Hand-over note after the visit to the packing-line builder.

They need a floor-standing column palletizing robot arm with four axes and a vacuum gripper. Their customers, food and household-goods packers, still stack cartons by hand at the end of the line. They would sell it with their conveyors, 150 a year.

What it must do:
- Carry 100 kg of cartons, besides its gripper, at 2,350 mm from the column's turning axis.
- Serve a conveyor and two pallets spread over 260° around it.
- Build stacks of 1,700 mm on a Euro pallet 144 mm high, with cartons from 150 mm high in the first layer.
- Lay cartons lengthwise or crosswise anywhere on the pallet.
- Make five cycles a minute with the full load, and return to a place within 1 mm.
- Also pick single cartons of 300 x 200 mm and 10 kg with the same gripper.
- Let neither arm nor carton fall if the current fails.

What it must fit:
- Halls with 3.6 m of free height. The anchored base gets 1.4 m square.
- A hoist for 2,000 kg.
- 380 V, 50 Hz, three phases, 8.5 kW, and air at 0.5 to 0.6 MPa.
- Customers' own grippers, on the ISO 9409-1-125 pattern: six M10 on 125 mm and an 80 mm pilot.
- Air full of carton dust.

The builder is a steel fabricator with a machine shop. Tooling money for the whole robot is about €8,000. Two fitters assemble it and nobody matches parts by hand, so spares must go on as they come. Material and bought parts should stay under €16,000 a machine.

The designer's answer:

**What the load does to the axes**

I start with the heaviest case, 100 kg at 2,350 mm. Gripper, spacer and the wrist's turning parts will add some 27 kg, so the load alone tilts the base with 127 x 9.81 x 2.35 = 2,930 N m. In an articulated arm with parallel linkages, a shoulder motor holds that moment all day. If every hinge stands upright, bearings hold it, the motors only accelerate, and the tool stays level without linkages. Only the lift then works against gravity. So the layout is a turning column, a carriage that climbs it, a folding arm and a wrist.

A single rigid arm would reach one radius only. Two links of 1,125 and 1,225 mm make up the 2,350 mm, and with the elbow folded 140° the wrist comes in to about 810 mm. The carriage works over 1,800 mm, which takes the cups' lips from 260 to 2,060 mm over the floor.

**Lifting without holding the arm on a motor**

Carriage, links and gripper come to about 285 kg, so with cartons 385 kg hangs on the lift. Without balance that is 3.8 kN at standstill, against the 4.3 kN that a 3 kW motor gives continuously. A larger motor would break the 8.5 kW limit and cost more. I hang 18 steel slabs, about 215 kg, inside the column on two leaf chains. That leaves (385 - 215) x 9.81 = 1.7 kN. Accelerating all 600 kg at 2 m/s² adds 1.2 kN, which is still inside the rating.

A ball screw of 40 mm with 20 mm lead would have to turn at 1,880 rpm over more than 2 m, near its whirling speed. A rack has no such limit. The motor rides on the carriage and drives a 20-tooth, module 3 pinion through a 10 to 1 gearbox: 200 rpm x π x 60 mm is 628 mm/s. Its 18 N m brake holds 18 x 10 / 0.03 = 6 kN at the rack.

At full reach the carriage's blocks see about 4.8 kN m. They stand 288 mm apart on two rails, so each carries 4,800 / 0.288 / 2 = 8.3 kN, against a rating of 60.2 kN.

**A column that is also a shaft for weight and cables**

The slabs measure 260 x 240 mm, and the leads need a duct beside them. That calls for 330 mm inside, so the column is 350 mm square with 10 mm walls. At the highest carriage it leans by 5.4 x 10⁶ x 2,246 / (210,000 x 2.62 x 10⁸) = 0.22 mrad, about 0.5 mm at the tool.

A bought square tube would do for strength, but the ducts have to be welded to its inner wall. I bend two channels from plate, weld the ducts into the open one, then close the seams. The cost aim rules out machining the whole column. Only its foot's seats and narrow pads on its face, for the rails and the rack, are machined after welding. Everything structural here is S235. The two links, which hang far out, get S355 for their tubes, the elbow's head and hub, and the wrist's housing.

**Turning it with a free centre**

Nine leads and an air hose must pass through the swing axis, so the reducer is a hollow cycloidal one and its motor stands 300 mm behind. A pinion of 34 teeth drives a wheel of 166 on the reducer's input. With the reducer's 35 to 1 the ratio is 171, which gives 70°/s and 1,950 N m rated, 4,900 peak. The mesh has 0.2 mm of play, and at the tool that is 0.2 / 249 / 35 x 2,350 = 0.05 mm.

I estimate the loaded arm and its gears at 2,950 kg m². Starting the load at 1.7 m/s² takes 2,950 x 1.7 / 2.35 = 2,130 N m, above the rating for a moment but well under the peak. The tilt with all links is about 5,400 N m, and the reducer's bearings bear 8,820.

The gear case under the column is the one piece worth a foundry pattern. Welded, its curved wall, floor and bosses would need many grease-tight seams. It is sand-cast iron with draft, and only its rim, bosses, seats and holes are machined. A 260 mm pilot centres it on the bought reducer. If a round dowel hole located it as well, the two would fight over their scatter, and some drums would not go on. So the dowel sits in a blind radial slot of 12 x 10.04 mm, which only sets the angle.

At ±145° a pin in the drum, running in a groove of the pedestal, is about to meet a steel shoe with a polyurethane buffer behind it. Nothing grips the leads between the pedestal's sockets and the column's clamp or the swing motor. They twist 145° over 1.2 m at worst, or 120° a metre, and robot cable takes 180.

**Elbow, wrist and the leads over them**

At the elbow, load, gripper and the wrist's turning parts give 127 x 9.81 x 1.225 = 1,530 N m of tilt and the second link about 500 more. The reducer bears 2,940. A 1.5 kW motor through 111 to 1 gives 635 N m rated. The forearm is about 300 kg m², so 1.7 m/s² at its end needs some 420 N m.

The wrist has 1 kW through 105 to 1, 260 N m rated. Turning a 600 x 400 mm load of 100 kg at 10 rad/s² needs 100 x (0.6² + 0.4²) / 12 x 10 = 43 N m.

Both reducers are closed ones. Hollow ones would hide the leads but cost more, so two conduits arch over the joints. The price is that the wrist turns only ±125° with this gripper. Those 250° still cover every lengthwise or crosswise position, because a carton may be turned by 180°. They do not always put a printed side outward.

**Holding cartons that cover only some cups**

The gripper has 63 cups of 42 N, together 2.6 kN. A carton of 300 x 200 mm covers 28 and leaves 35 open, so each cup has a 0.8 mm restrictor. I expect 0.3 bar to remain, which gives 28 x 21 = 590 N. The ejector lies inside an extruded aluminium body. A die for it is cheap, and the section brings chambers and grooves with it. Without current the ejector keeps running and the release valve stays shut.

**Building and servicing it**

Frame, pedestal, column, links and spacer are welded in jigs. Pedestal, column and links are then stress-relieved and machined at their seats. The fitters bolt down the pedestal with its reducer, then set the drum, wheel and column. Next come rails, rack and counterweight, then the carriage, and the arm from the root outward. The chains go on late. Until then the weight rests on tubes round its guide rods. A 20 mm pin goes through the column, under the raised weight, before anyone removes the first link, the lift motor or a chain. Bellows cover the rails, and grease nipples are reached through the carriage's cheeks.

**Check against the brief**

Three things hold up the release, and the model that follows has none of them: stored energy for braking when the current fails, a fence proved to stop a flung carton, and a controller that caps the moves by load.

- 100 kg at 2,350 mm: met by drives and bearings. The cups are the weak spot. With all 63 covered, a safety of two and friction of 0.5 they hold 100 kg only up to 1.7 m/s² sideways, and 60 kg up to 6.1. A full-speed swing at full reach takes 1.22² x 2.35 = 3.5 m/s². So 60 kg bears swing or elbow alone at full speed, 100 kg does not, and neither bears both together with the arm stretched. The controller must therefore cap speed and acceleration, of all axes together, by load, cups covered and reach, so that the safety of two stays. At full reach 100 kg may then swing at less than 0.85 rad/s, as 0.85² x 2.35 = 1.7 m/s², against the drive's 1.22. That costs cycle time.
- 260° around the column: met, 290°.
- Stack: met. Its top is at 1,844 mm and the lips reach 2,060. In the top layer, cartons over 216 mm high must come in from the open side, not over their neighbours. The lips come down to 116 mm over the pallet, for cartons of 150.
- Lengthwise and crosswise: met, with the limit on printed sides. A Euro pallet that lies 900 to 2,100 mm out has its far corners at √(2,100² + 400²) = 2,138 mm, within the arm's 810 to 2,350.
- Five full-load cycles a minute: to be tested, as full loads must move gently.
- Within 1 mm: to be tested.
- Small cartons: to be tested. If the air hose bursts, the open cups soon let such a carton go. The robot works in a fenced cell, and that fence must be proved to stop a carton flung at full speed.
- Current failure: met for the arm by four spring brakes. The valves' rest positions keep the vacuum on, but with 100 kg the cups' safety of two is missed, as the elbow's 10 N m brake alone slows the load at 10 x 111 / 300 x 1.225 = 4.5 m/s². The drivers must slow all four axes on stored energy before those brakes close. Still to be worked out is how much the drivers need, and how much the 24 V that holds the brakes open until then.
- Height: met, 3,230 mm over the screw heads, of 3,600. Base: met, 1,270 mm square over the anchor tabs, of 1,400. Mass: met, about 1,700 kg on a hoist for 2,000.
- Supply: the voltage fits, the power isn't shown. The motors' ratings alone add up to 8.5 kW, without losses and the 24 V supply. In a steady climb the lift needs only 1.7 kN x 0.63 m/s = 1.1 kW of its 3, but the draw with all axes accelerating has to be worked out, and capped if it is too high. Air: the ejector is made for 0.5 MPa, so at the supply's lower end the loss in hose and valve leaves it short. How much vacuum that costs is to be worked out; if it is too much, an ejector made for a lower pressure must replace it.
- Tool pattern: met, six M10 on 125 mm and an 80 mm pilot.
- Dust: to be tested.
- Spares without matching: met at the drum, the second link's hub and the gripper's spacer. All three have a round pilot, and with a round dowel hole beside it some may bind. So the hub's disc and the spacer's head take their dowels in a radial slot of 12 x 10.04 mm like the drum's, but cut right through. The dowel pairs at the column's foot and the first link's root are to be tested. They still sit in round holes, 582 and 220 mm apart; if any bind, one hole of each pair must become a slot.
- Tooling: not costed. The €8,000 must cover one pattern, one extrusion die and the welding jigs, all still to be quoted.
- €16,000: not costed. The counterweight, the column's narrow pads and the closed reducers serve it, but the parts list has to be priced.

The lift motor sits inside the first link's root, so changing it means sliding that link off. I accept that for a closed, stiff box.

design.py (build123d, millimetres) builds the pieces and their assembly, and ends with product, the parts list, where each made piece names the folder of its shop programs. Its other words: bodies: what moves as one, the first standing still; joins: how the copies of a body hold; joints: a tree, each at 0 in the pose drawn; stops: copies that meet at the end of a range; loops: pins that close a linkage; couples: gears, screws, belts and cables; cables: drawn only; order: each copy with the way it comes from, and how far; show: about six seconds of the product at work; stands: false if it is held, hung or bolted down; mounted: what a wall, door or bench holds; limp: a chain's hinge; slings: cloth or cord fast to two bodies; carries: the load of its use; yearly: how many are made in a year; spec: the ratings, loads, sizes and flows of such a product; drives: what moves each axis; tools: tool points with their payload; unit: two parts of one bought reducer or screw. Part 1 of 5:

FILE: design.py
"""Four-axis column palletizer: 100 kg at 2350 mm, with a vacuum gripper for cartons."""

import functools
import math
from collections import namedtuple

from build123d import *


# ---------------------------------------------------------------- axes
HEIGHT, REACH, PAYLOAD = 3130, 2350, 100
ELBOW_X = -1125  # the first link points along -x
LINK_TWO_LENGTH = REACH + ELBOW_X
ARM_Z = 2380  # middle of the carriage and of the first link
BASE_TURN = -47  # the pedestal's sides against the column's
SWING_HALF, SWING_POSE = 145, -43
LIFT_DOWN, LIFT_UP = 1500, 300  # the working stroke
SWITCH_RUN, OVERRUN = 5, 40  # past each end of it: to the limit switch, and to the buffer
STOP_DOWN, STOP_UP = LIFT_DOWN + OVERRUN, LIFT_UP + OVERRUN
ELBOW_HALF, ELBOW_POSE = 140, 97
WRIST_HALF, WRIST_MIDDLE, WRIST_POSE = 125, 73, 127  # in the middle, the gripper's conduit stands farthest from the second link

# ---------------------------------------------------------------- screws, fits
PITCH = {3: 0.5, 4: 0.7, 5: 0.8, 6: 1, 8: 1.25, 10: 1.5, 12: 1.75, 16: 2, 20: 2.5}
TAP_DRILL = {3: 2.5, 4: 3.3, 5: 4.2, 6: 5, 8: 6.8, 10: 8.5, 12: 10.2, 16: 14, 20: 17.5}
CLEAR = {3: 3.4, 4: 4.5, 5: 5.5, 6: 6.6, 8: 9, 10: 11, 12: 13.5, 20: 22}
HEAD = {4: (7, 3), 5: (8.5, 4), 6: (10, 5), 8: (13, 6), 10: (16, 8), 12: (18, 10), 20: (30, 17)}  # ISO 4762: head and key
SINK = {6: (11, 6.5), 8: (15, 9), 10: (18, 11), 12: (20, 13)}  # counterbore and its depth
G18, G18_PITCH, G18_DRILL = 9.73, 0.907, 8.8  # ISO 228 G1/8
G14, G14_PITCH, G14_DRILL = 13.16, 1.337, 11.8  # ISO 228 G1/4
G12, G12_PITCH = 20.96, 1.814  # ISO 228 G1/2
GREASE_PORT, GREASE_PITCH, GREASE_DRILL = 10, 1, 9  # M10x1, for DIN 71412 nipples and DIN 908 plugs
LEAD_IN = 1  # chamfer on pilots and seats
PILOT_PLAY, SPIGOT_PLAY = 0.04, 0.15  # come off a spigot: in a turned or bought seat, and in a milled one
DOWEL, DOWEL_LENGTH, DOWEL_SINK = 10, 24, 15
SPOT_FACE = 1  # depth of a seat that is faced after welding
SEAM = 0.05  # fitting gap of a weld, on each side


def circle_of(diameter, count, start=0):
    return [polar(diameter / 2, start + 360 * k / count) for k in range(count)]


def grid(xs, ys):
    return [(x, y) for x in xs for y in ys]


def both(*sizes):
    return [side * size for size in sizes for side in (-1, 1)]


def row(count, pitch, middle=0):
    return [middle + (k - (count - 1) / 2) * pitch for k in range(count)]


# ---------------------------------------------------------------- bought drives
Motor = namedtuple("Motor", "frame flange body cap pilot shaft shaft_length key circle screw angled")
SWING_MOTOR = Motor(180, 18, 285, 50, 114.3, 35, 79, (10, 3.3), 200, 12, True)
LIFT_MOTOR = Motor(130, 12, 270, 35, 110, 22, 55, (6, 2.8), 145, 8, False)
ELBOW_MOTOR = Motor(130, 12, 165, 35, 110, 22, 55, (6, 2.8), 145, 8, True)
WRIST_MOTOR = Motor(130, 12, 150, 38, 110, 22, 55, (6, 2.8), 145, 8, False)
MOTOR_PILOT_HEIGHT = 5
PILOT_RING_CORD, PILOT_RING_STEP = 2, (115.4, 1.55)  # the O-ring round a 130 frame's pilot, and its step's diameter and depth

# Cycloidal reducers, measured from the output face: case and flange from..to, the flange's screws, the output's screws
Reducer = namedtuple("Reducer", "length outside pilot hub case flange circle count screw out_circle out_count out_screw bore ratio")
SWING_REDUCER = Reducer(102, 347, 300, 260, (14, 102), (44, 69), 324, 16, 12, 215, 12, 12, 141, 35)
ELBOW_REDUCER = Reducer(92.5, 244, 208, 182, (10, 68), (30, 55), 226, 12, 10, 140, 12, 12, 40, 111)
WRIST_REDUCER = Reducer(76, 190, 160, 135, (8, 65), (26, 45), 175, 16, 8, 104, 6, 10, 36, 105)
OUTPUT_THREAD = 22


def motor_holes(motor):
    return circle_of(motor.circle, 4, 45)


def case_holes(reducer):
    return circle_of(reducer.circle, reducer.count, 180 / reducer.count)


def output_holes(reducer):
    return circle_of(reducer.out_circle, reducer.out_count, 180 / reducer.out_count)


def output_dowel(reducer):
    return [(reducer.out_circle / 2, 0)]


# ---------------------------------------------------------------- leads
LEADS = {"swing power": 12, "swing encoder": 6, "signal": 6, "lift power": 12, "lift encoder": 6, "elbow power": 11, "elbow encoder": 6,
         "wrist power": 9, "wrist encoder": 6, "valve": 5, "release": 4, "switch": 5, "air": 10, "low limit": 5, "high limit": 5}
TUBE_LEADS = ["swing power", "swing encoder", "signal", "air", "wrist encoder", "wrist power", "elbow encoder", "elbow power", "lift encoder", "lift power"]
IN_TUBE = dict(zip(TUBE_LEADS, circle_of(46, len(TUBE_LEADS))))  # where they lie in the swing axis
TRACK_LEADS = ["air", "valve", "switch", "wrist encoder", "wrist power", "lift encoder", "elbow encoder", "elbow power", "lift power"]  # side by side
ACROSS = {name: sum(LEADS[other] + 1 for other in TRACK_LEADS[:k]) + LEADS[name] / 2 - sum(LEADS[other] + 1 for other in TRACK_LEADS) / 2 for k, name in enumerate(TRACK_LEADS)}
BESIDE_TRACK = {"signal": 38, "low limit": -38}  # across the duct, in a row of their own
CLAMP_HEIGHT, TRIM = 20, 1.5
GROMMET_HOLE = 25  # the motors' plugs go through before the slit grommets are fitted

# ---------------------------------------------------------------- floor frame
FLOOR_SIZE, FLOOR_PLATE, FLOOR_BAR, FLOOR_BAR_HEIGHT = 1100, 20, 15, 70
FLOOR_TOP = FLOOR_BAR_HEIGHT + FLOOR_PLATE
CROSS_BAR_Y = 230
JACK_HOLES = circle_of(870, 4) + grid(both(495), both(495))  # M16, for levelling screws
TAB_WIDTH, TAB_LENGTH, TAB_FOOT, TAB_CHEEK, TAB_TIP = 110, 85, 12, 10, 8
ANCHOR_HOLE, ANCHOR_AT = 22, 45  # for M20 anchors

# ---------------------------------------------------------------- pedestal
PEDESTAL_SIZE, PEDESTAL_PLATE, PEDESTAL_CORNER, PEDESTAL_OPENING = 800, 20, 25, 390
PEDESTAL_BOLTS = [(x, y) for x, y in grid(row(4, 230), row(4, 230)) if max(abs(x), abs(y)) > 230]
PEDESTAL_Z = FLOOR_TOP + PEDESTAL_PLATE
RING_D, RING_WALL, RING_HEIGHT, RING_GAP = 426, 12, 150, 36  # the gap, in degrees, lets the cables in
RIB_COUNT, RIB_THICK = 8, 12
FLANGE_D, FLANGE_THICK = 590, 35
FLANGE_Z = PEDESTAL_Z + RING_HEIGHT
FLANGE_SEAT, FLANGE_DRAINS = SWING_REDUCER.outside + 3, circle_of(376, 8)
# The swing's stop: a pin runs in a groove of the flange. Past either end of the range it drives one shoe on, and squeezes the buffer against
# the other: 2.2 kJ, the loaded arm at full reach and speed, in 20 degrees and with 50 kN
STOP_RADIUS, STOP_GROOVE, STOP_DEPTH, STOP_POCKET, STOP_CORNER = 244, 44, 25, 74, 6
STOP_PIN, STOP_PIN_OUT, STOP_PIN_HEAD, STOP_BOSS, STOP_SEAT = 40, 28, (48, 5), (90, 46), 43
SWING_BUFFER_WIDTH, SWING_BUFFER_ARC, SHOE_ARC, POCKET_ARC = 56, 47, 5, 57.5
ZERO_MARK, ZERO_TAB = 2, (25, 35, 25)  # the drum's groove stands over the flange's tab when the column is square to the pedestal
PANEL_WIDTH, PANEL_THICK, PANEL_Y = 198, 8, 255  # connector panel
SOCKETS = grid([-22], both(30))
SOCKET_CUTOUT, SOCKET_SCREWS = (86, 36), grid(both(51.5), both(16))  # heavy-duty connector, size 16B
AIR_INLET, EARTH_AT = (54, -30), (54, 30)

# ---------------------------------------------------------------- drum and swing drive
DRUM_D, DRUM_HEIGHT, DRUM_WALL, DRUM_FLOOR, DRUM_DRAFT = 610, 110, 28, 25, (1, 2)  # draft outside and inside
DRUM_Z = FLANGE_Z + FLANGE_THICK + 5
BOX_END, BOX_HALF, BOX_CORNER, BOX_BLEND = 460, 140, 40, 20
DRUM_FILLET, DRUM_BORE, DRUM_RECESS, DRUM_BOSS, DRUM_BOSS_HEIGHT = 8, 150, 5, 280, 4
DOWEL_SLOT, DRUM_SLOT_DEPTH, DRUM_SLOT_LEAD_IN = (DOWEL + 2, DOWEL + PILOT_PLAY), 14, 0.5  # the drum's is blind, so that the grease stays in
SWING_OUTPUT_Z = DRUM_Z + DRUM_RECESS
LID_CIRCLE = DRUM_D - DRUM_WALL
LID_SCREWS = [polar(LID_CIRCLE / 2, a) for a in both(45, 75, 105, 135, 165)] + grid([370], both(BOX_HALF - DRUM_WALL / 2)) + grid([BOX_END - DRUM_WALL / 2], both(70))
LID_DOWELS = circle_of(LID_CIRCLE, 2, 90)
LID_THREAD = 28
OUTLET_AT = (390, 75)  # on the box's near side: old grease leaves here as the nipple feeds new
MODULE, WHEEL_TEETH, PINION_TEETH, BACKLASH = 3, 166, 34, 0.1
SWING_MOTOR_X = MODULE * (WHEEL_TEETH + PINION_TEETH) / 2
WHEEL_Z, WHEEL_THICK, WHEEL_RECESS, WHEEL_BORE = DRUM_Z + 50, 20, 4, 100
WHEEL_SCREWS, WHEEL_WINDOWS, WHEEL_WINDOW_D, WHEEL_CLAMPS = circle_of(120, 6), circle_of(320, 6, 30), 120, circle_of(400, 6)
INPUT_D, INPUT_BORE = 140, 84
CABLE_TUBE_D, CABLE_TUBE_BORE, CABLE_TUBE_SEAT, CABLE_TUBE_FLANGE, CABLE_TUBE_LENGTH = 80, 70, 84, (116, 8), 240
CABLE_TUBE_SCREWS, CABLE_TUBE_THREAD, CABLE_TUBE_FACE = circle_of(100, 4, 45), 15, 120
SEAL_HEIGHT = 10
SEAL_ENTRY_D, SEAL_ENTRY_LENGTH = CABLE_TUBE_D - 5, 7  # the tube goes in against the seal's lip: lead-in to ISO 6194-1
GUIDE_BORE, GUIDE_LENGTH, GUIDE_COLLAR = 62, 15, (SEAL_ENTRY_D, 5)

DRUM_TOP = DRUM_Z + DRUM_HEIGHT
FOOT_Z, FOOT_THICK, FOOT_RIM = DRUM_TOP - SPOT_FACE, 25, DRUM_WALL + 3
COLUMN_Z = FOOT_Z + FOOT_THICK
FILLER_AT, NIPPLE_AT = (71, -219), (20, -232)

STAND_HEIGHT, STAND_D, STAND_FLANGE, STAND_BOSS, STAND_SPIGOT = 135, 230, 16, 32, (115, 10)
STAND_TUBE, STAND_HEAD, STAND_GUSSET_THICK = (130, 10), 20, 8
STAND_SCREWS = circle_of(208, 4)
BEARING_6211 = (55, 100, 21)
BEARING_Z = 5  # over the stand's seat
STAND_BORE = 88
BORE_CLIP, SHAFT_CLIP = (103.5, 3, 3.15), (52, 2, 2.15)  # DIN 472 100 and DIN 471 55: groove, ring, groove's width
PINION_WIDTH, PINION_Z, QUILL_SHOULDER, QUILL_TOP, QUILL_D, QUILL_RELIEF, QUILL_GRIP = 26, WHEEL_Z - 3, 66, 213, 54, 44, 66

# ---------------------------------------------------------------- column
COLUMN, COLUMN_WALL, COLUMN_BEND = 350, 10, 12
TOP_Z, TOP_PLATE, TOP_FRONT = FLOOR_TOP + HEIGHT, 15, -320
COLUMN_TOP = TOP_Z - TOP_PLATE
COLUMN_LENGTH = COLUMN_TOP - COLUMN_Z
FACE_X = -COLUMN / 2
WINDOW_CORNER = 10
NOTCH_HALF, NOTCH_DEPTH = 86, 140  # lets the chains in
HAND_HOLE = (120, 90, 492)  # width, height and level; behind the lower bellows, it gives a hand the leads and the guide rods' ends
REAR_SLOT = (84, 120, 870)  # width, height and level of the swing motor's cable way
HATCH_X, HATCH_Z, HATCH_SIZE, HATCH_WINDOW, HATCH_FRAME, HATCH_THICK = -12, 2448, (242, 152), (170, 80), 10, 4
HATCH_SCREWS = grid(row(3, 104), both(58))
EYE_X, EYE_Z, EYE_PAD = -76, 2640, (56, 80, 20)
GUSSET_X, GUSSET_HEIGHT, GUSSET_FOOT, GUSSET_TIP, GUSSET_THICK = (-120, -23, 143), 778, 72, 10, 15
GUSSET_SLOTS, GUSSET_SLOT = grid([32], row(2, 110, 120)), (22, 64)
REAR_RIB_THICK, REAR_RIB = 12, [(0, 0), (104, 0), (98, 1185), (34, 1530), (0, 1530)]
REAR_RIB_SLOTS, REAR_RIB_SLOT = grid([62], row(4, 256, 590)), (33, 130)
TOP_FRAME_THICK, TOP_FRAME_OPENING = 20, 276  # it lies on the walls' end, flush with them
WALL_TOP = COLUMN_TOP - TOP_FRAME_THICK
TOP_SCREWS = grid(row(6, 60), both(150)) + grid([150], row(4, 60))
TOP_OPENINGS = [(-95, 64), (60, 108)]  # place and diameter

RAIL_Y, RAIL_LENGTH, RAIL_PITCH = 116, 2380, 80  # profile rail 35 with long blocks
RAIL_WIDTH, RAIL_HEIGHT, RAIL_WAIST, RAIL_SINK = 34, 29, 25, (14, 12)
BLOCK_HEIGHT, BLOCK_GAP, BLOCK_WIDTH, BLOCK_LENGTH, BLOCK_STEEL, BLOCK_HOLES = 55, 7.5, 70, 138.2, 105.8, grid(both(36), both(25))
BLOCK_PORT, BLOCK_PORT_Z = (BLOCK_LENGTH + BLOCK_STEEL) / 4, 38  # M6 grease ports in the sides of its end caps
STROKE_Z = ARM_Z + (LIFT_UP - LIFT_DOWN) / 2
RAIL_HOLES = row(RAIL_LENGTH // RAIL_PITCH + 1, RAIL_PITCH)
PAD_LENGTH, PAD_WIDTH, PAD_THICK, PAD_SEAT, PAD_TOP = 2440, 80, 16, 12, 3025
PAD_Y, PAD_Z = (COLUMN - PAD_WIDTH) / 2, PAD_TOP - PAD_LENGTH / 2
PAD_END = PAD_TOP - PAD_LENGTH - COLUMN_Z  # the pad's last stretch is a piece of its own
SEAT_X = FACE_X - PAD_SEAT
LIFT_TEETH, RACK_TEETH, RACK_SIZE, RACK_BACK = 20, 212, 29, 26
RACK_LENGTH = RACK_TEETH * math.pi * MODULE
RACK_Y = -MODULE * LIFT_TEETH / 2 - RACK_BACK  # the rack's back
RACK_Z = ARM_Z - round((ARM_Z - STROKE_Z) / (math.pi * MODULE)) * math.pi * MODULE
RACK_HOLES, RACK_HOLE_Y = row(16, 125), 11
RACK_PAD_LENGTH, RACK_PAD_WIDTH, RACK_SHOULDER = 2020, 32, 10
RUN_OUT = 10  # holes in the wall behind the pads' threads, for drill and tap
STOP_PLATE, BUFFER_D, BUFFER_HEIGHT, BUFFER_STUD = (113, 156, 20), 63, 80, 18
STOP_GUSSET, STOP_GUSSET_THICK = [(0, 0), (55, 0), (55, 10), (10, 80), (0, 80)], 10
CHAIN_Y, CHAIN_D, CHAIN_HOLE = 45, 12, 26
SWITCH_Y, SWITCH_D, SWITCH_GAP, SWITCH_NOSE, SWITCH_TAIL = 22, 18, 4, 25, 25  # it senses the carriage's back, which passes it at the gap
SWITCH_RISE = BUFFER_HEIGHT + OVERRUN - SWITCH_RUN  # from the stop bracket to the shelf as the switch opens
HOLDER_WIDTH, HOLDER_THICK = 36, 6

ROLLER_D, ROLLER_RIM, ROLLER_LENGTH, ROLLER_BORE, ROLLER_Z = 90, 106, 126, 40, 3135
ROLLER_GROOVE = 22  # ISO 4347: leaf chain LH0844 is 19.6 over its pins
BEARING_6204 = (20, 47, 14)
AXLE_COLLAR, AXLE_SPACER = 26, (28, 3)
HANGER_THICK, HANGER_END = 12, 28
HANGER_Y = ROLLER_LENGTH / 2 + AXLE_SPACER[1]
WEIGHT_SIZE, WEIGHT_SLAB, WEIGHT_SLABS, WEIGHT_Z = (260, 240), 25, 16, 970  # counterweight
WEIGHT_TOP = WEIGHT_Z + (WEIGHT_SLABS + 2) * WEIGHT_SLAB
ROD_D, ROD_Y, ROD_SOCKET, ROD_SOCKET_D, ROD_LEAD_IN = 25, 92, 20, 25.5, 3
ROD_FLOAT = 5  # each rod hangs from the top plate, so far off its socket's floor
WEIGHT_REST = (42, 8, 150)  # a tube round each rod keeps the counterweight off the leads when its chains are off
SHOE_D, SHOE_LENGTH, SHOE_COLLAR, SHOE_SINK, SHOE_PLAY = 35, 19, (44, 5), (45, 5.2), 0.3
TIE_ROD_LENGTH = 520
# For service a lock pin goes in from behind, through both walls and under the raised counterweight. Out of use it hangs between the rear ribs
LOCK_D, LOCK_HOLE, LOCK_GAP, LOCK_TIP, LOCK_TAIL, LOCK_HANDLE = 20, 22, 5, 5, 15, (8, 80)
LOCK_Z = WEIGHT_Z + STOP_DOWN - LOCK_GAP - LOCK_D / 2
LOCK_REACH = LOCK_HANDLE[0] / 2 + COLUMN + LOCK_TIP  # from the handle's axis, which stops it at the rear wall
LOCK_HOLDER, LOCK_HOLDER_CORNER, LOCK_HOLDER_AT = (30, 3, 80), 6, (60, 1500)  # square tube: side, wall and length; across the wall, and its rim's level

DUCT_X, DUCT, DUCT_Z, UPPER_DUCT_Z = -70, (100, 36, 4), (660, 1690), 2020
INSIDE_WALL = COLUMN / 2 - COLUMN_WALL - 17  # where the leads rise, between the wall and the counterweight
SECOND_ROW = INSIDE_WALL - 10
CHAIN_WINDOW, CHAIN_WINDOW_Z = (104, 90), 1745
BOARD_X, BOARD_Z, BOARD_SIZE, BOARD_THICK = -20, 1960, (128, 56), 1.6
BOARD_HOLES, BOARD_SLOT, BOARD_SLOT_AT = grid(both(59), both(23)), (108, 24), -56
TERMINALS = {"signal": 35, "high limit": 7.5, "low limit": -9.5, "switch": -26.5, "valve": -43.5}  # along the board's lower edge
LAMPS_X, LAMP_Y, SIGHT_HOLE = [TERMINALS[lead] for lead in ("high limit", "low limit", "switch")] + [42], 14, 5
LOW_STANDOFF, TALL_STANDOFF = 8, 30
COVER_SIZE, COVER_AT, COVER_THICK, COVER_BEND = (152, 124), -20, 1.5, 1.5
COVER_DEPTH = LOW_STANDOFF + BOARD_THICK + TALL_STANDOFF + COVER_THICK

# ---------------------------------------------------------------- carriage, bellows, cable chain
CARRIAGE_HEIGHT, CARRIAGE_WIDTH, CARRIAGE_THICK, BLOCK_Z = 380, 320, 24, 144
CARRIAGE_BACK = SEAT_X - BLOCK_HEIGHT
CARRIAGE_FRONT, CARRIAGE_X = CARRIAGE_BACK - CARRIAGE_THICK, CARRIAGE_BACK - CARRIAGE_THICK / 2
BLOCKS = grid(both(BLOCK_Z), both(RAIL_Y))  # on the column's face: up, across
BLOCK_SCREWS = [(u + a, v + b) for u, v in BLOCKS for a, b in BLOCK_HOLES]
BLOCK_DOWELS = grid(both(BLOCK_Z), [RAIL_Y - (BLOCK_WIDTH + DOWEL) / 2])  # they bear on the far blocks: they set the pinion's mesh, and take the rack's side thrust
ROOT_SCREWS = grid([-150, -80, 0, 80, 150], both(124)) + grid(both(140), both(40))
ROOT_DOWELS = grid(both(110), [0])
ROLLER_X = (CARRIAGE_X + (ROLLER_D + CHAIN_D) / 2, -(ROLLER_D + CHAIN_D) / 2)
CHEEK_DEPTH, CHEEK_THICK, CHEEK_SCREWS = 70, 10, row(3, 124)
CHEEK_HOLE_AT, CHEEK_HOLE_Z = CARRIAGE_THICK + BLOCK_HEIGHT - BLOCK_PORT_Z, 40
NIPPLE_Z, NIPPLE_WAY = BLOCK_Z - BLOCK_PORT, 18  # a grease gun reaches each block through the cheek
BELLOWS_FRONT, BELLOWS_BACK, BELLOWS_HALF, PLEAT_DEPTH, BELLOWS_CLOTH, BELLOWS_FRAME = -318, -197, 172, 20, 1.5, 6
UPPER_PLEATS, LOWER_PLEATS = [(42, 3.6), (11, 42.5)], [(10, 20), (31, 50)]  # count and pitch from below: the lowest lie stacked
BELLOWS_SCREWS = grid([BELLOWS_FRONT + PLEAT_DEPTH / 2], both(BELLOWS_HALF - PLEAT_DEPTH / 2))
SHELF_THICK, SHELF_SCREW_Y, SHELF_THREAD = 4, RAIL_Y, 15
CARRIAGE_LOW, CARRIAGE_HIGH = ARM_Z - CARRIAGE_HEIGHT / 2, ARM_Z + CARRIAGE_HEIGHT / 2
LOW_STOP_Z = CARRIAGE_LOW - SHELF_THICK - STOP_DOWN - BUFFER_HEIGHT
HIGH_STOP_Z = CARRIAGE_HIGH + SHELF_THICK + STOP_UP + BUFFER_HEIGHT
HOLDER_X, HOLDER_HOLE = CARRIAGE_BACK + SWITCH_GAP + SWITCH_NOSE, SWITCH_RISE + SHELF_THICK

GEARBOX_LENGTH, GEARBOX_FRAME, GEARBOX_PILOT, GEARBOX_RATIO = 130, 120, (110, 15), 10
GEARBOX_SCREWS = circle_of(132, 4, 45)
GEARBOX_SHAFT, GEARBOX_SHOULDER, GEARBOX_SHAFT_END, GEARBOX_KEY = 32, 33, 71, (10, 3.3)
LIFT_PINION_WIDTH, LIFT_PINION_HUB, LIFT_PINION_RECESS = 30, (50, 15), (40, 6)

TRACK_SIZE, TRACK_SIDE, TRACK_BAR, TRACK_PIN, TRACK_PITCH, TRACK_TURN = (36, 100), 4, (18, 4), 10, 46, 30  # the cable chain
TRACK_X, TRACK_Y, TRACK_Z = -372, 315, 2260  # its end on the carriage
TRACK_BENDS = [0] * 5 + [21] * 8 + [1] * 12 + [0] * 7  # at each pin, from the column to the carriage
TRACK_HEADINGS = [-90 - sum(TRACK_BENDS[:k]) for k in range(len(TRACK_BENDS) + 1)]
TRACK_PINS = [(TRACK_X - sum(polar(TRACK_PITCH, a)[0] for a in TRACK_HEADINGS[k:]), TRACK_Z - sum(polar(TRACK_PITCH, a)[1] for a in TRACK_HEADINGS[k:])) for k in range(len(TRACK_HEADINGS))]
TRACK_END_X, TRACK_END_Z = TRACK_PINS[0]
TRACK_SCREW_Y, TRACK_SCREW_DROP, TRACK_FOOT = 25, 20, 6
BRACKET_THICK, BRACKET_BEND, BRACKET_LEG, BRACKET_WIDTH, BRACKET_END, BRACKET_SLOT = 6, 8, 195, 42, 20, 6
BRACKET_REACH = CARRIAGE_FRONT + CHEEK_HOLE_AT - TRACK_X - TRACK_SIZE[0] / 2  # from the chain to the screws
BRACKET_DROP = ARM_Z - TRACK_Z  # from the screws' middle to the chain's end
FIXED_BRACKET_X, FIXED_BRACKET_Z = TRACK_END_X + TRACK_SIZE[0] / 2, TRACK_END_Z + BRACKET_DROP

# ---------------------------------------------------------------- first link
ROOT_SIZE, ROOT_THICK, ROOT_OPENING = (350, 316), 20, (136, 184)
ROOT_X = CARRIAGE_FRONT - ROOT_THICK
ARM_TUBE, TUBE_WALL, TUBE_CORNER = (200, 150), 6, 12
ARM_RIB, ARM_RIB_THICK, ARM_RIB_Y = [(0, 0), (590, 0), (590, 8), (370, 95), (0, 95)], 10, 82
ARM_RIB_SLOTS, ARM_RIB_SLOT = grid(row(4, 90, 201), [40]), (62, 32)
ARM_GUSSET, ARM_GUSSET_THICK, ARM_GUSSET_Z = [(0, 0), (330, 0), (330, 6), (50, 54), (0, 54)], 10, 52
ARM_SLOT, ARM_SLOT_CORNER, ARM_SLOT_X = (150, 84), 30, -500  # cable way in the far wall
MOTOR_WAY, MOTOR_WAY_X = 110, -745  # a hand reaches the lift motor's plugs from below; the link slides off to change the motor
MOTOR_COVER, MOTOR_COVER_SCREWS = (140, 140, 3), grid(both(57), both(57))
VENTS, VENT_D = grid(row(4, 60, -540 - ELBOW_X), both(50)), 20  # air rises through the link, past the lift motor
HEAD_D, HEAD_WALL, HEAD_HEIGHT, HEAD_SLOPE = 340, 20, 140, 6
HEAD_Z = ARM_Z - ARM_TUBE[1] / 2
HEAD_HOLES, HEAD_HOLE_Z = both(8), 115  # cable ways, in degrees
ELBOW_OUTPUT_Z = HEAD_Z - 20
SEAT_Z, SEAT_THICK, SEAT_DRAINS = ELBOW_OUTPUT_Z + ELBOW_REDUCER.flange[1] - SPOT_FACE, 25, circle_of(282, 6, 30)
SEAT_GAP, SEAT_NOSE = 2, 24  # a weld gap takes up the raw tube's scatter; six noses, dressed to each tube, centre the seat
ADAPTER_D, ADAPTER_FLANGE, ADAPTER_HEIGHT, ADAPTER_BODY, ADAPTER_SPIGOT, ADAPTER_POCKET = 268, 12, 40, 200, 9, (170, 16)
ADAPTER_SCREWS, ADAPTER_THREAD = circle_of(252, 6), 15
O_RING_CORD, O_RING_GROOVE = 3, (2.4, 4)  # groove's depth and width
ADAPTER_PORTS = grid([0], both(78))  # grease in, and out
# The elbow's stop: a dog on the second link meets a pad, which a block under the first link backs: 530 J in 6 degrees and with 60 kN
DOG_SIZE, DOG_ANGLE = (110, 50, 25), 180 - ELBOW_HALF - 2  # from the first link, as it meets a pad
ELBOW_PAD, ELBOW_PAD_AT, ELBOW_PAD_SCREWS = (80, 90, 24), 200, grid(both(20), [30])
STOP_BLOCK_END, STOP_BLOCK_THICK = 290, 25

Conduit = namedtuple("Conduit", "d bore hole collar flange screws plate")
BIG_CONDUIT, SMALL_CONDUIT = Conduit(54, 44, 48, 62, 76, 58, 92), Conduit(42, 34, 38, 50, 62, 46, 78)
FITTING_FLANGE, FITTING_HEIGHT, FITTING_BUSH, FITTING_PLATE = 6, 40, 9, 3
ARM_CONDUIT_X = -905

# ---------------------------------------------------------------- second link, measured from the elbow
LINK_TUBE, LINK_Z = (180, 120), 2215
LINK_TOP = LINK_Z + LINK_TUBE[1] / 2
HUB_D, HUB_HEIGHT, HUB_DISC, HUB_RECESS, HUB_COVER = 280, 138, 30, 3, 3
HUB_WALL = 20  # the hub is open below, so its wall alone backs the link's lower flange
HUB_TOP = ELBOW_OUTPUT_Z + HUB_RECESS
HUB_COVER_SCREWS, HUB_THREAD = circle_of(HUB_D - HUB_WALL, 4, 45), 12
LINK_CONDUIT_X = (420, 935)
WRIST_D, WRIST_HEIGHT, WRIST_WALL, WRIST_POCKET, WRIST_FLOOR = 210, 126, 10, 35, 62
WRIST_Z = LINK_Z - LINK_TUBE[1] / 2 - 2
WRIST_HOLES, WRIST_HOLE_Z = both(14), 88  # cable ways, in degrees
WRIST_PORTS = grid([0], both(73))  # grease in, and out
WRIST_PILOT_DEPTH, WRIST_SEAT = 24, (132, 132, 12)  # milled after welding, for the reducer and for the motor's flange
WRIST_OUTPUT_Z = WRIST_Z - WRIST_REDUCER.flange[1]

# ---------------------------------------------------------------- tool
TOOL_FLANGE_D, TOOL_FLANGE_THICK, TOOL_PILOT, TOOL_SCREWS = 160, 24, (80, 6), circle_of(125, 6, 15)  # ISO 9409-1-125-6-M10
TOOL_DOWEL = [polar(62.5, 45)]
TOOL_FACE_Z = WRIST_OUTPUT_Z + HUB_RECESS - TOOL_FLANGE_THICK
SPACER_HEAD_D, SPACER_HEAD, SPACER_TUBE, SPACER_LENGTH, SPACER_FOOT = 150, 14, (102, 6), 173, (180, 130, 12)
SPACER_SLOT, SPACER_SLOT_Z = (80, 16), 105
DRIVER_WAY = 17  # the spacer's screws and their driver go straight up through its foot
SPACER_GUSSET, SPACER_GUSSET_THICK = [(0, 0), (34, 0), (34, 6), (5, 125), (0, 125)], 8
HOSE_BRACKET, HOSE_BRACKET_THICK, HOSE_AT = (-10, 95, -190), 8, (42, -140)
BODY_TOP = TOOL_FACE_Z - SPACER_HEAD - SPACER_LENGTH - SPACER_FOOT[2]
BODY_LENGTH, BODY_WIDTH, BODY_HEIGHT, BODY_WALL, BODY_CORNER = 360, 140, 58, 5, 10
BODY_CHAMBER, BODY_SIDE_CHAMBER, BODY_GROOVE = 68, 17, (6, 2)  # chambers
BODY_Z = BODY_TOP - BODY_HEIGHT
BODY_BOLTS = grid(both(63), both(47))
BODY_PORTS, BODY_PORT_D = grid([-105, -63, -21], [0]), 16
GASKET_SHEET, GASKET = 1.5, 1  # closed-cell foam as cut, and as squeezed
SHIM = {4: (8, 4.3), 5: (9, 5.3), 8: (20, 8.4)}  # one sits in the gasket at each screw, which thus clamps through metal
CAP_THICK, CAP_SCREWS, CAP_THREAD = 10, grid(both(62), [9, 47]), 14
EJECTOR_SIZE, EJECTOR_SCREWS, EJECTOR_INLET, EJECTOR_EXHAUST = (64, 44, 150), grid(both(24), both(14)), (-13, 0), (13, 0)
CUP_PLATE, CUP_PLATE_THICK, LID_THICK = (385, 300), 14, 5
CUP_ROWS, CUP_COLUMNS = row(9, 42), row(7, 42)
CUPS = grid(CUP_ROWS, CUP_COLUMNS)
CHANNEL = (12, 5)
CUP_PLATE_Z = BODY_Z - GASKET - LID_THICK - GASKET - CUP_PLATE_THICK
PLATE_SCREWS = grid(both(63, 147), both(138)) + grid(both(147), both(84))
VALVE_AT, VALVE_SCREWS = (-21, 118), grid([0], both(22))
RELEASE_AT, RELEASE_HEIGHT = (CUP_ROWS[-3], 90), 58
SENSOR_AT = (CUP_ROWS[0], -105)
CUP_D, CUP_HEIGHT, CUP_HEX, CUP_BORE, CUP_STEM = 40, 49, 5, 5.5, 7.5
RESTRICTOR = (0.8, 1.5)  # in each cup's stem: an uncovered cup leaks 5 l/min

# ---------------------------------------------------------------- features
UP, DOWN = (Align.CENTER, Align.CENTER, Align.MIN), (Align.CENTER, Align.CENTER, Align.MAX)
FLIP = Rot(180, 0, 0)


def at_level(points, z):
    return [(x, y, z) for x, y in points]


def bores(points, d, z0, z1):
    with Locations(*at_level(points, z0)):
        Cylinder(d / 2, z1 - z0, align=UP, mode=Mode.SUBTRACT)


def counterbores(points, screw, mouth, far):
    """Sunk holes for socket screws, from the face at mouth to the face at far."""
    bores(points, CLEAR[screw], *sorted((mouth, far)))
    bores(points, SINK[screw][0], *sorted((mouth, mouth + math.copysign(SINK[screw][1], far - mouth))))


def drill_depth(screw, depth):
    return depth + 3 * PITCH[screw]


def blind_threads(mouths, screw, depth):
    """Tapped holes that run along -z of each mouth."""
    with Locations(*mouths):
        Cylinder(screw / 2, depth, align=DOWN, mode=Mode.SUBTRACT)
        Cylinder(TAP_DRILL[screw] / 2, drill_depth(screw, depth), align=DOWN, mode=Mode.SUBTRACT)


def from_above(points, z, frame=Location()):
    return [frame * Pos(x, y, z) for x, y in points]


def from_below(points, z, frame=Location()):
    return [frame * Pos(x, y, z) * FLIP for x, y in points]


def facing(point, way):
    return Plane(point, z_dir=way).location


def lead_in(d, z, way, at=(0, 0), size=LEAD_IN):
    """Chamfer on the mouth of a bore that opens upward (1) or downward (-1)."""
    with Locations(Location((*at, z), (0 if way > 0 else 180, 0, 0))):
        Cone(d / 2 - size, d / 2 + size, 2 * size, align=DOWN, mode=Mode.SUBTRACT)


def polygon(points, plane=Plane.XY):
    with BuildSketch(plane) as sketch:
        with BuildLine():
            Polyline(*points, close=True)
        make_face()
    return sketch.sketch


def half_section(outside, inside=None):
    """Outside and inside run from below to above, as (diameter, z)."""
    inside = inside or [(0, outside[0][1]), (0, outside[-1][1])]
    return polygon([(d / 2, z) for d, z in outside + inside[::-1]], Plane.XZ)


def flat_piece(outline, thick, slots=(), slot=None):
    with BuildPart() as piece:
        with BuildSketch():
            add(polygon(outline))
            if slots:
                with Locations(*slots):
                    RectangleRounded(*slot, min(slot) * 0.4, mode=Mode.SUBTRACT)
        extrude(amount=thick)
    return piece.part


def ring(outside, inside, height, z=0):
    with BuildPart() as piece:
        with BuildSketch(Plane.XY.offset(z)):
            Circle(outside / 2)
            Circle(inside / 2, mode=Mode.SUBTRACT)
        extrude(amount=height)
    return piece.part


def keyway(shaft, key, z0, z1, mode=Mode.SUBTRACT):
    """DIN 6885 keyway in a hub, toward +x; added, it is the key in its shaft."""
    with Locations((0, 0, z0)):
        Box(shaft / 2 + key[1] - (0.3 if mode == Mode.ADD else 0), key[0], z1 - z0, align=(Align.MIN, Align.CENTER, Align.MIN), mode=mode)


def gear_outline(teeth):
    """Involute spur teeth of 20 degrees; the first lies on +x."""
    pitch = MODULE * teeth / 2
    base, root, tip = pitch * math.cos(math.radians(20)), pitch - 1.25 * MODULE, pitch + MODULE
    involute = lambda r: math.tan(math.acos(base / r)) - math.acos(base / r)
    half = lambda r: math.degrees((math.pi * MODULE / 2 - BACKLASH) / (2 * pitch) + involute(pitch) - involute(max(r, base)))
    low, edges = max(root, base), []
    for k in range(teeth):
        middle = 360 * k / teeth
        for side in (-1, 1):
            edges.append(Edge.make_three_point_arc(*[polar(r, middle + side * half(r)) for r in (low, (2 * low + tip) / 3, tip)]))
            if low > root:
                edges.append(Edge.make_line(*[polar(r, middle + side * half(r)) for r in (root, low)]))
        edges.append(Edge.make_three_point_arc(*[polar(tip, middle + side * half(tip)) for side in (-1, 0, 1)]))
        edges.append(Edge.make_three_point_arc(*[polar(root, middle + a) for a in (half(root), 180 / teeth, 360 / teeth - half(root))]))
    return Face(Wire(edges))


def drum_outline(inset=0, z=0):
    """The round drum with the box at its back."""
    with BuildSketch(Plane.XY.offset(z)) as sketch:
        Circle(DRUM_D / 2 - inset)
        Rectangle(BOX_END - inset, 2 * (BOX_HALF - inset), align=(Align.MIN, Align.CENTER))
        corners = sketch.vertices().filter_by(lambda v: abs(abs(v.Y) - BOX_HALF + inset) < 0.01).group_by(Axis.X)
        fillet(corners[-1], BOX_CORNER + DRUM_FILLET - inset)
        fillet(sketch.vertices().filter_by(lambda v: abs(abs(v.Y) - BOX_HALF + inset) < 0.01).group_by(Axis.X)[0], BOX_BLEND + inset)
    return sketch.sketch


def box_tube(size, plane):
    with BuildSketch(plane) as sketch:
        RectangleRounded(*size, TUBE_CORNER)
        RectangleRounded(size[0] - 2 * TUBE_WALL, size[1] - 2 * TUBE_WALL, TUBE_CORNER - TUBE_WALL, mode=Mode.SUBTRACT)
    return sketch.sketch


def cope(ring_d, tube):
    """How far from a ring's middle the sides of a tube meet it."""
    return math.sqrt((ring_d / 2) ** 2 - (tube[0] / 2) ** 2)


def motor_seat(motor, z):
    """The mouth of a motor's pilot bore at z, from below: a lead-in, then the step for the O-ring."""
    d, depth = PILOT_RING_STEP
    return [(motor.pilot, z - depth - 0.3), (motor.pilot + 0.6, z - depth), (d, z - depth), (d, z)]


def fitting_holes(conduit, x=0, y=0):
    return [(x + a, y + b) for a, b in grid(both(conduit.screws / 2), both(conduit.screws / 2))]


# ---------------------------------------------------------------- floor frame
def make_floor_plate():
    with BuildPart() as plate:
        Box(FLOOR_SIZE, FLOOR_SIZE, FLOOR_PLATE, align=UP)
        bores(PEDESTAL_BOLTS, 20, 0, FLOOR_PLATE)
        bores(JACK_HOLES, 16, 0, FLOOR_PLATE)
    return plate.part


def floor_bar(length):
    with BuildPart() as bar:
        Box(length, FLOOR_BAR, FLOOR_BAR_HEIGHT)
    return bar.part


def make_long_floor_bar():
    return floor_bar(FLOOR_SIZE)


def make_short_floor_bar():
    return floor_bar(FLOOR_SIZE - 2 * FLOOR_BAR)


def make_anchor_tab():
    with BuildPart() as tab:
        Box(TAB_WIDTH, TAB_LENGTH, TAB_FOOT, align=(Align.CENTER, Align.MIN, Align.MIN))
        bores([(0, ANCHOR_AT)], ANCHOR_HOLE, 0, TAB_FOOT)
    return tab.part


@functools.cache
def make_tab_cheek():
    height = FLOOR_BAR_HEIGHT - TAB_FOOT
    return flat_piece([(0, 0), (TAB_LENGTH, 0), (TAB_LENGTH, TAB_TIP), (TAB_TIP, height), (0, height)], TAB_CHEEK)


# ---------------------------------------------------------------- pedestal
def make_pedestal_plate():
    with BuildPart() as plate:
        with BuildSketch():
            RectangleRounded(PEDESTAL_SIZE, PEDESTAL_SIZE, PEDESTAL_CORNER)
        extrude(amount=PEDESTAL_PLATE)
        bores([(0, 0)], PEDESTAL_OPENING, 0, PEDESTAL_PLATE)  # the reducer goes in from below
        bores(PEDESTAL_BOLTS, CLEAR[20], 0, PEDESTAL_PLATE)
    return plate.part


def make_pedestal_ring():
    with BuildPart() as wall:
        with BuildSketch(Plane.XZ):
            with Locations((RING_D / 2 - RING_WALL, 0)):
                Rectangle(RING_WALL, RING_HEIGHT, align=Align.MIN)
        revolve(axis=Axis.Z, revolution_arc=360 - RING_GAP)
    return wall.part


def make_pedestal_rib():
    with BuildPart() as rib:
        Box((FLANGE_D - RING_D) / 2, RING_HEIGHT, RIB_THICK, align=Align.MIN)
    return rib.part


def stop_sector(width, arc, corner):
    """A stretch of the stop's track, about +y."""
    with BuildSketch() as sector:
        Circle(STOP_RADIUS + width / 2)
        Circle(STOP_RADIUS - width / 2, mode=Mode.SUBTRACT)
        add(polygon([(0, 0), *[polar(FLANGE_D, 90 + a) for a in both(arc / 2)]]), mode=Mode.INTERSECT)
        fillet(sector.vertices(), corner)
    return sector.sketch


def make_swing_buffer():
    with BuildPart() as buffer:
        extrude(stop_sector(SWING_BUFFER_WIDTH, SWING_BUFFER_ARC, 3), STOP_DEPTH, dir=(0, 0, 1))
    return buffer.part


def make_buffer_shoe():  # too wide for the groove, it stays in the pocket
    with BuildPart() as shoe:
        extrude(stop_sector(STOP_POCKET - 2, SHOE_ARC, STOP_CORNER), STOP_DEPTH, dir=(0, 0, 1))
    return shoe.part


def make_zero_tab():
    with BuildPart() as tab:
        Box(*ZERO_TAB, align=Align.MIN)
    return tab.part


def make_pedestal_flange():
    with BuildPart() as flange:
        Cylinder(FLANGE_D / 2, FLANGE_THICK, align=UP)
        bores([(0, 0)], SWING_REDUCER.pilot, 0, FLANGE_THICK)
        bores([(0, 0)], FLANGE_SEAT, 0, SPOT_FACE)
        lead_in(SWING_REDUCER.pilot, SPOT_FACE, -1)
        bores(FLANGE_DRAINS, CLEAR[8], 0, FLANGE_THICK)
        counterbores(case_holes(SWING_REDUCER), 12, FLANGE_THICK, 0)
        add(ring(2 * STOP_RADIUS + STOP_GROOVE, 2 * STOP_RADIUS - STOP_GROOVE, STOP_DEPTH, FLANGE_THICK - STOP_DEPTH), mode=Mode.SUBTRACT)
        extrude(Pos(0, 0, FLANGE_THICK) * stop_sector(STOP_POCKET, POCKET_ARC, STOP_CORNER), STOP_DEPTH, dir=(0, 0, -1), mode=Mode.SUBTRACT)
    return flange.part


def make_connector_panel():
    with BuildPart() as panel:
        with BuildSketch():
            Rectangle(PANEL_WIDTH, RING_HEIGHT)
            with Locations(*SOCKETS):
                RectangleRounded(*SOCKET_CUTOUT, 3, mode=Mode.SUBTRACT)
        extrude(amount=PANEL_THICK)
        bores(PANEL_SCREWS, 4, 0, PANEL_THICK)
        bores([AIR_INLET], G14, 0, PANEL_THICK)
        bores([EARTH_AT], 8, 0, PANEL_THICK)
    return panel.part


PANEL_SCREWS = [(x + a, y + b) for x, y in SOCKETS for a, b in SOCKET_SCREWS]


# ---------------------------------------------------------------- drum and swing drive
STOP_AT, STOP_FACE = (-STOP_RADIUS, 0), STOP_PIN_HEAD[0] + 2
OUTLET = (OUTLET_AT[0], -BOX_HALF, OUTLET_AT[1])


def drum_casting(stock=0):
    """The drum as cast, with machining stock on its rim and bosses."""
    with BuildPart() as room:
        extrude(drum_outline(DRUM_WALL, DRUM_FLOOR), DRUM_HEIGHT + stock - DRUM_FLOOR)
        draft(room.faces().filter_by(Plane.XY, reverse=True), Plane.XY.offset(DRUM_HEIGHT), -DRUM_DRAFT[1])
        with Locations((*STOP_AT, DRUM_FLOOR)):
            Cone(STOP_BOSS[0] / 2, STOP_BOSS[0] / 2 - 3, STOP_BOSS[1] - DRUM_FLOOR, align=UP, mode=Mode.SUBTRACT)
        fillet([*room.edges().group_by(Axis.Z)[0], *room.edges(Select.NEW)], DRUM_FILLET)
    with BuildPart() as casting:
        extrude(drum_outline(), DRUM_HEIGHT + stock)
        draft(casting.faces().filter_by(Plane.XY, reverse=True), Plane.XY.offset(DRUM_HEIGHT), DRUM_DRAFT[0])
        add(room.part, mode=Mode.SUBTRACT)
        with Locations((0, 0, DRUM_FLOOR)):
            Cone(DRUM_BOSS / 2, DRUM_BOSS / 2 - DRUM_BOSS_HEIGHT - stock, DRUM_BOSS_HEIGHT + stock, align=UP)
        with Locations((0, -DRUM_D / 2 - ZERO_MARK, DRUM_HEIGHT)):
            Cone(ZERO_MARK, 2 * ZERO_MARK + 0.5, DRUM_HEIGHT, align=DOWN, mode=Mode.SUBTRACT)
            Cone(2 * ZERO_MARK + 0.5, 2 * ZERO_MARK + 1, 10, align=UP, mode=Mode.SUBTRACT)
    return casting.part


def dowel_slot(dowel, z):
    """A radial slot for a dowel: the pilot centres the part, and the dowel only clocks it."""
    with BuildSketch(Plane.XY.offset(z)) as slot:
        with Locations(*dowel):
            SlotOverall(*DOWEL_SLOT, rotation=math.degrees(math.atan2(dowel[0][1], dowel[0][0])))
    return slot.sketch


def make_drum():
    with BuildPart() as drum:
        add(drum_casting())
        bores([(0, 0)], DRUM_BORE, 0, DRUM_HEIGHT)
        bores([(0, 0)], SWING_REDUCER.hub, 0, DRUM_RECESS)
        lead_in(SWING_REDUCER.hub, 0, -1)
        bores(output_holes(SWING_REDUCER), CLEAR[12], 0, DRUM_HEIGHT)
        extrude(dowel_slot(output_dowel(SWING_REDUCER), DRUM_RECESS), DRUM_SLOT_DEPTH, mode=Mode.SUBTRACT)
        chamfer(drum.edges(Select.LAST).group_by(Axis.Z)[0], DRUM_SLOT_LEAD_IN)
        blind_threads(from_above(LID_SCREWS, DRUM_HEIGHT), 12, LID_THREAD)
        bores(LID_DOWELS, DOWEL, DRUM_HEIGHT - DOWEL_SINK, DRUM_HEIGHT)
        bores([STOP_AT], STOP_PIN, 0, STOP_SEAT)
        bores([STOP_AT], STOP_FACE, STOP_SEAT, DRUM_HEIGHT)
        with Locations(facing(OUTLET, (0, 1, 0))):
            Cylinder(G14 / 2, 3 * DRUM_WALL, mode=Mode.SUBTRACT)
    return drum.part


STOP_PIN_END = -STOP_SEAT - STOP_PIN_OUT
STOP_PIN_OUTSIDE = [(STOP_PIN - 4, STOP_PIN_END), (STOP_PIN - 0.2, STOP_PIN_END + 2), (STOP_PIN - 0.2, -STOP_SEAT), (STOP_PIN + 0.06, 2 - STOP_SEAT), (STOP_PIN + 0.06, 0), (STOP_PIN_HEAD[0], 0), STOP_PIN_HEAD]

def make_swing_stop():  # pressed through the drum's floor from above
    with BuildPart() as pin:
        revolve(half_section(STOP_PIN_OUTSIDE), Axis.Z)
    return pin.part


def make_swing_wheel():
    with BuildPart() as wheel:
        extrude(gear_outline(WHEEL_TEETH), WHEEL_THICK, dir=(0, 0, 1))
        bores([(0, 0)], WHEEL_BORE, 0, WHEEL_THICK)
        bores([(0, 0)], INPUT_D, 0, WHEEL_RECESS)
        lead_in(INPUT_D, 0, -1)
        lead_in(WHEEL_BORE, WHEEL_THICK, 1)
        bores(WHEEL_SCREWS + WHEEL_CLAMPS, CLEAR[8], 0, WHEEL_THICK)
        bores(WHEEL_WINDOWS, WHEEL_WINDOW_D, 0, WHEEL_THICK)
    return wheel.part


PINION_D = MODULE * (PINION_TEETH + 2)
QUILL_SEAT = COLUMN_Z + BEARING_Z - PINION_Z
QUILL_GROOVE = QUILL_SEAT + BEARING_6211[2]
QUILL_OUTSIDE = [(PINION_D, 0), (PINION_D, PINION_WIDTH), (QUILL_SHOULDER, PINION_WIDTH), (QUILL_SHOULDER, QUILL_SEAT), (BEARING_6211[0] + 0.01, QUILL_SEAT),
                 (BEARING_6211[0] + 0.01, QUILL_GROOVE + 8), (QUILL_D, QUILL_GROOVE + 10), (QUILL_D, QUILL_TOP - LEAD_IN), (QUILL_D - 2 * LEAD_IN, QUILL_TOP)]
QUILL_INSIDE = [(QUILL_RELIEF, 0), (QUILL_RELIEF, QUILL_TOP - QUILL_GRIP), (SWING_MOTOR.shaft, QUILL_TOP - QUILL_GRIP), (SWING_MOTOR.shaft, QUILL_TOP - LEAD_IN), (SWING_MOTOR.shaft + 2 * LEAD_IN, QUILL_TOP)]


def make_swing_pinion():
    with BuildPart() as quill:
        revolve(half_section([(QUILL_SHOULDER, 0)] + QUILL_OUTSIDE[3:], QUILL_INSIDE), Axis.Z)
        extrude(gear_outline(PINION_TEETH), PINION_WIDTH, dir=(0, 0, 1))
        bores([(0, 0)], QUILL_RELIEF, 0, PINION_WIDTH)
        add(ring(QUILL_SHOULDER, SHAFT_CLIP[0], SHAFT_CLIP[2], QUILL_GROOVE), mode=Mode.SUBTRACT)
        keyway(SWING_MOTOR.shaft, SWING_MOTOR.key, QUILL_TOP - QUILL_GRIP, QUILL_TOP)
    return quill.part


STAND_UNDER, STAND_PILOT = STAND_HEIGHT - STAND_HEAD, STAND_SPIGOT[0] - SPIGOT_PLAY
BEARING_TOP = BEARING_Z + BEARING_6211[2]
STAND_OUTSIDE = [(STAND_PILOT - 2 * LEAD_IN, -STAND_SPIGOT[1]), (STAND_PILOT, LEAD_IN - STAND_SPIGOT[1]), (STAND_PILOT, 0), (STAND_D, 0), (STAND_D, STAND_FLANGE), (STAND_TUBE[0], STAND_FLANGE), (STAND_TUBE[0], STAND_BOSS)]
STAND_INSIDE = [(BEARING_6211[1] + 2 * LEAD_IN, -STAND_SPIGOT[1]), (BEARING_6211[1], LEAD_IN - STAND_SPIGOT[1]), (BEARING_6211[1], BEARING_TOP), (STAND_BORE, BEARING_TOP), (STAND_BORE, STAND_BOSS)]


def make_stand_foot():
    with BuildPart() as foot:
        revolve(half_section(STAND_OUTSIDE, STAND_INSIDE), Axis.Z)
        bores([(0, 0)], BORE_CLIP[0], BEARING_Z - BORE_CLIP[2], BEARING_Z)
        bores(STAND_SCREWS, CLEAR[10], 0, STAND_FLANGE)
    return foot.part


def make_stand_tube():
    return ring(STAND_TUBE[0], STAND_TUBE[0] - 2 * STAND_TUBE[1], STAND_UNDER - STAND_BOSS)


def make_stand_gusset():
    height = STAND_UNDER - STAND_FLANGE
    return flat_piece([(0, 0), ((STAND_D - STAND_TUBE[0]) / 2 - 2, 0), (12, height), (0, height)], STAND_GUSSET_THICK)


def make_stand_head():
    with BuildPart() as head:
        with BuildSketch():
            RectangleRounded(SWING_MOTOR.frame, SWING_MOTOR.frame, 10)
        extrude(amount=STAND_HEAD)
        bores([(0, 0)], SWING_MOTOR.pilot, 0, STAND_HEAD)
        lead_in(SWING_MOTOR.pilot, STAND_HEAD, 1)
        bores(motor_holes(SWING_MOTOR), 12, 0, STAND_HEAD)
    return head.part


TUBE_FACE_Z, TUBE_SPIGOT = SPOT_FACE - FOOT_THICK, CABLE_TUBE_SEAT - SPIGOT_PLAY
TUBE_FLANGE_Z = TUBE_FACE_Z - CABLE_TUBE_FLANGE[1]
CABLE_TUBE_OUTSIDE = [(SEAL_ENTRY_D, -CABLE_TUBE_LENGTH), (CABLE_TUBE_D, SEAL_ENTRY_LENGTH - CABLE_TUBE_LENGTH), (CABLE_TUBE_D, TUBE_FLANGE_Z), (CABLE_TUBE_FLANGE[0], TUBE_FLANGE_Z),
                      (CABLE_TUBE_FLANGE[0], TUBE_FACE_Z), (TUBE_SPIGOT, TUBE_FACE_Z), (TUBE_SPIGOT, -LEAD_IN), (TUBE_SPIGOT - 2 * LEAD_IN, 0)]
CABLE_TUBE_INSIDE = [(CABLE_TUBE_BORE + 2 * LEAD_IN, -CABLE_TUBE_LENGTH), (CABLE_TUBE_BORE, LEAD_IN - CABLE_TUBE_LENGTH), (CABLE_TUBE_BORE, -LEAD_IN), (CABLE_TUBE_BORE + 2 * LEAD_IN, 0)]


def make_cable_tube():  # screwed under the column's foot
    with BuildPart() as tube:
        revolve(half_section(CABLE_TUBE_OUTSIDE, CABLE_TUBE_INSIDE), Axis.Z)
        bores(CABLE_TUBE_SCREWS, CLEAR[6], TUBE_FLANGE_Z, TUBE_FACE_Z)
    return tube.part


GUIDE_OUTSIDE = [(CABLE_TUBE_BORE - 1, -GUIDE_LENGTH), (CABLE_TUBE_BORE + 0.1, 2 - GUIDE_LENGTH), (CABLE_TUBE_BORE + 0.1, 0), (GUIDE_COLLAR[0], 0), GUIDE_COLLAR]
GUIDE_INSIDE = [(GUIDE_BORE + 2 * LEAD_IN, -GUIDE_LENGTH), (GUIDE_BORE, LEAD_IN - GUIDE_LENGTH), (GUIDE_BORE, -3), (GUIDE_BORE + 3, 2), (GUIDE_BORE + 9, GUIDE_COLLAR[1])]


def make_cable_guide():  # the leads slide and turn in it at each mouth of the cable tube
    with BuildPart() as guide:
        revolve(half_section(GUIDE_OUTSIDE, GUIDE_INSIDE), Axis.Z)
    return guide.part


# ---------------------------------------------------------------- column
STAND_HOLES = [(SWING_MOTOR_X + x, y) for x, y in STAND_SCREWS]
SHELF_SCREWS = grid([CARRIAGE_X], both(SHELF_SCREW_Y))
RODS, TIE_RODS = grid([0], both(ROD_Y)), grid([0], both(CHAIN_Y))


def make_column_foot():
    with BuildPart() as foot:
        extrude(drum_outline(), FOOT_THICK)
        extrude(drum_outline() - drum_outline(FOOT_RIM), SPOT_FACE, dir=(0, 0, 1), mode=Mode.SUBTRACT)  # faced after welding
        bores([(0, 0)], CABLE_TUBE_SEAT, 0, FOOT_THICK)
        bores([(SWING_MOTOR_X, 0)], STAND_SPIGOT[0], 0, FOOT_THICK)
        bores([(0, 0)], CABLE_TUBE_FACE, 0, SPOT_FACE)
        lead_in(CABLE_TUBE_SEAT, SPOT_FACE, -1)
        blind_threads(from_below(CABLE_TUBE_SCREWS, SPOT_FACE), 6, CABLE_TUBE_THREAD)
        lead_in(STAND_SPIGOT[0], FOOT_THICK, 1, (SWING_MOTOR_X, 0))
        counterbores(LID_SCREWS, 12, FOOT_THICK, 0)
        bores(LID_DOWELS, DOWEL, 0, FOOT_THICK)
        bores(STAND_HOLES + [NIPPLE_AT], 10, 0, FOOT_THICK)
        bores([FILLER_AT], G14, 0, FOOT_THICK)
        blind_threads(from_above(SHELF_SCREWS, FOOT_THICK), 8, SHELF_THREAD)
        bores(RODS, ROD_SOCKET_D, FOOT_THICK - ROD_SOCKET, FOOT_THICK)
        for rod in RODS:
            lead_in(ROD_SOCKET_D, FOOT_THICK, 1, rod, ROD_LEAD_IN)
    return foot.part


SWITCH_Z = (LOW_STOP_Z + HOLDER_HOLE, HIGH_STOP_Z - HOLDER_HOLE)  # each limit switch's lead goes straight into the column
WALL_THREADS = {3: [(BOARD_X + x, BOARD_Z + z) for x, z in BOARD_HOLES], 8: grid([FIXED_BRACKET_X + BRACKET_REACH], row(2, 2 * CHEEK_HOLE_Z, FIXED_BRACKET_Z))}
NEAR_WINDOWS = [(HATCH_X, HATCH_Z, HATCH_WINDOW)]
FAR_WINDOWS = [(DUCT_X, CHAIN_WINDOW_Z, CHAIN_WINDOW), (BOARD_X, BOARD_Z + BOARD_SLOT_AT, BOARD_SLOT)]


def run_outs(side):
    return grid([side * RAIL_Y], [STROKE_Z + u for u in RAIL_HOLES]) + grid([RACK_Y + RACK_HOLE_Y] * (side < 0), [RACK_Z + u for u in RACK_HOLES])
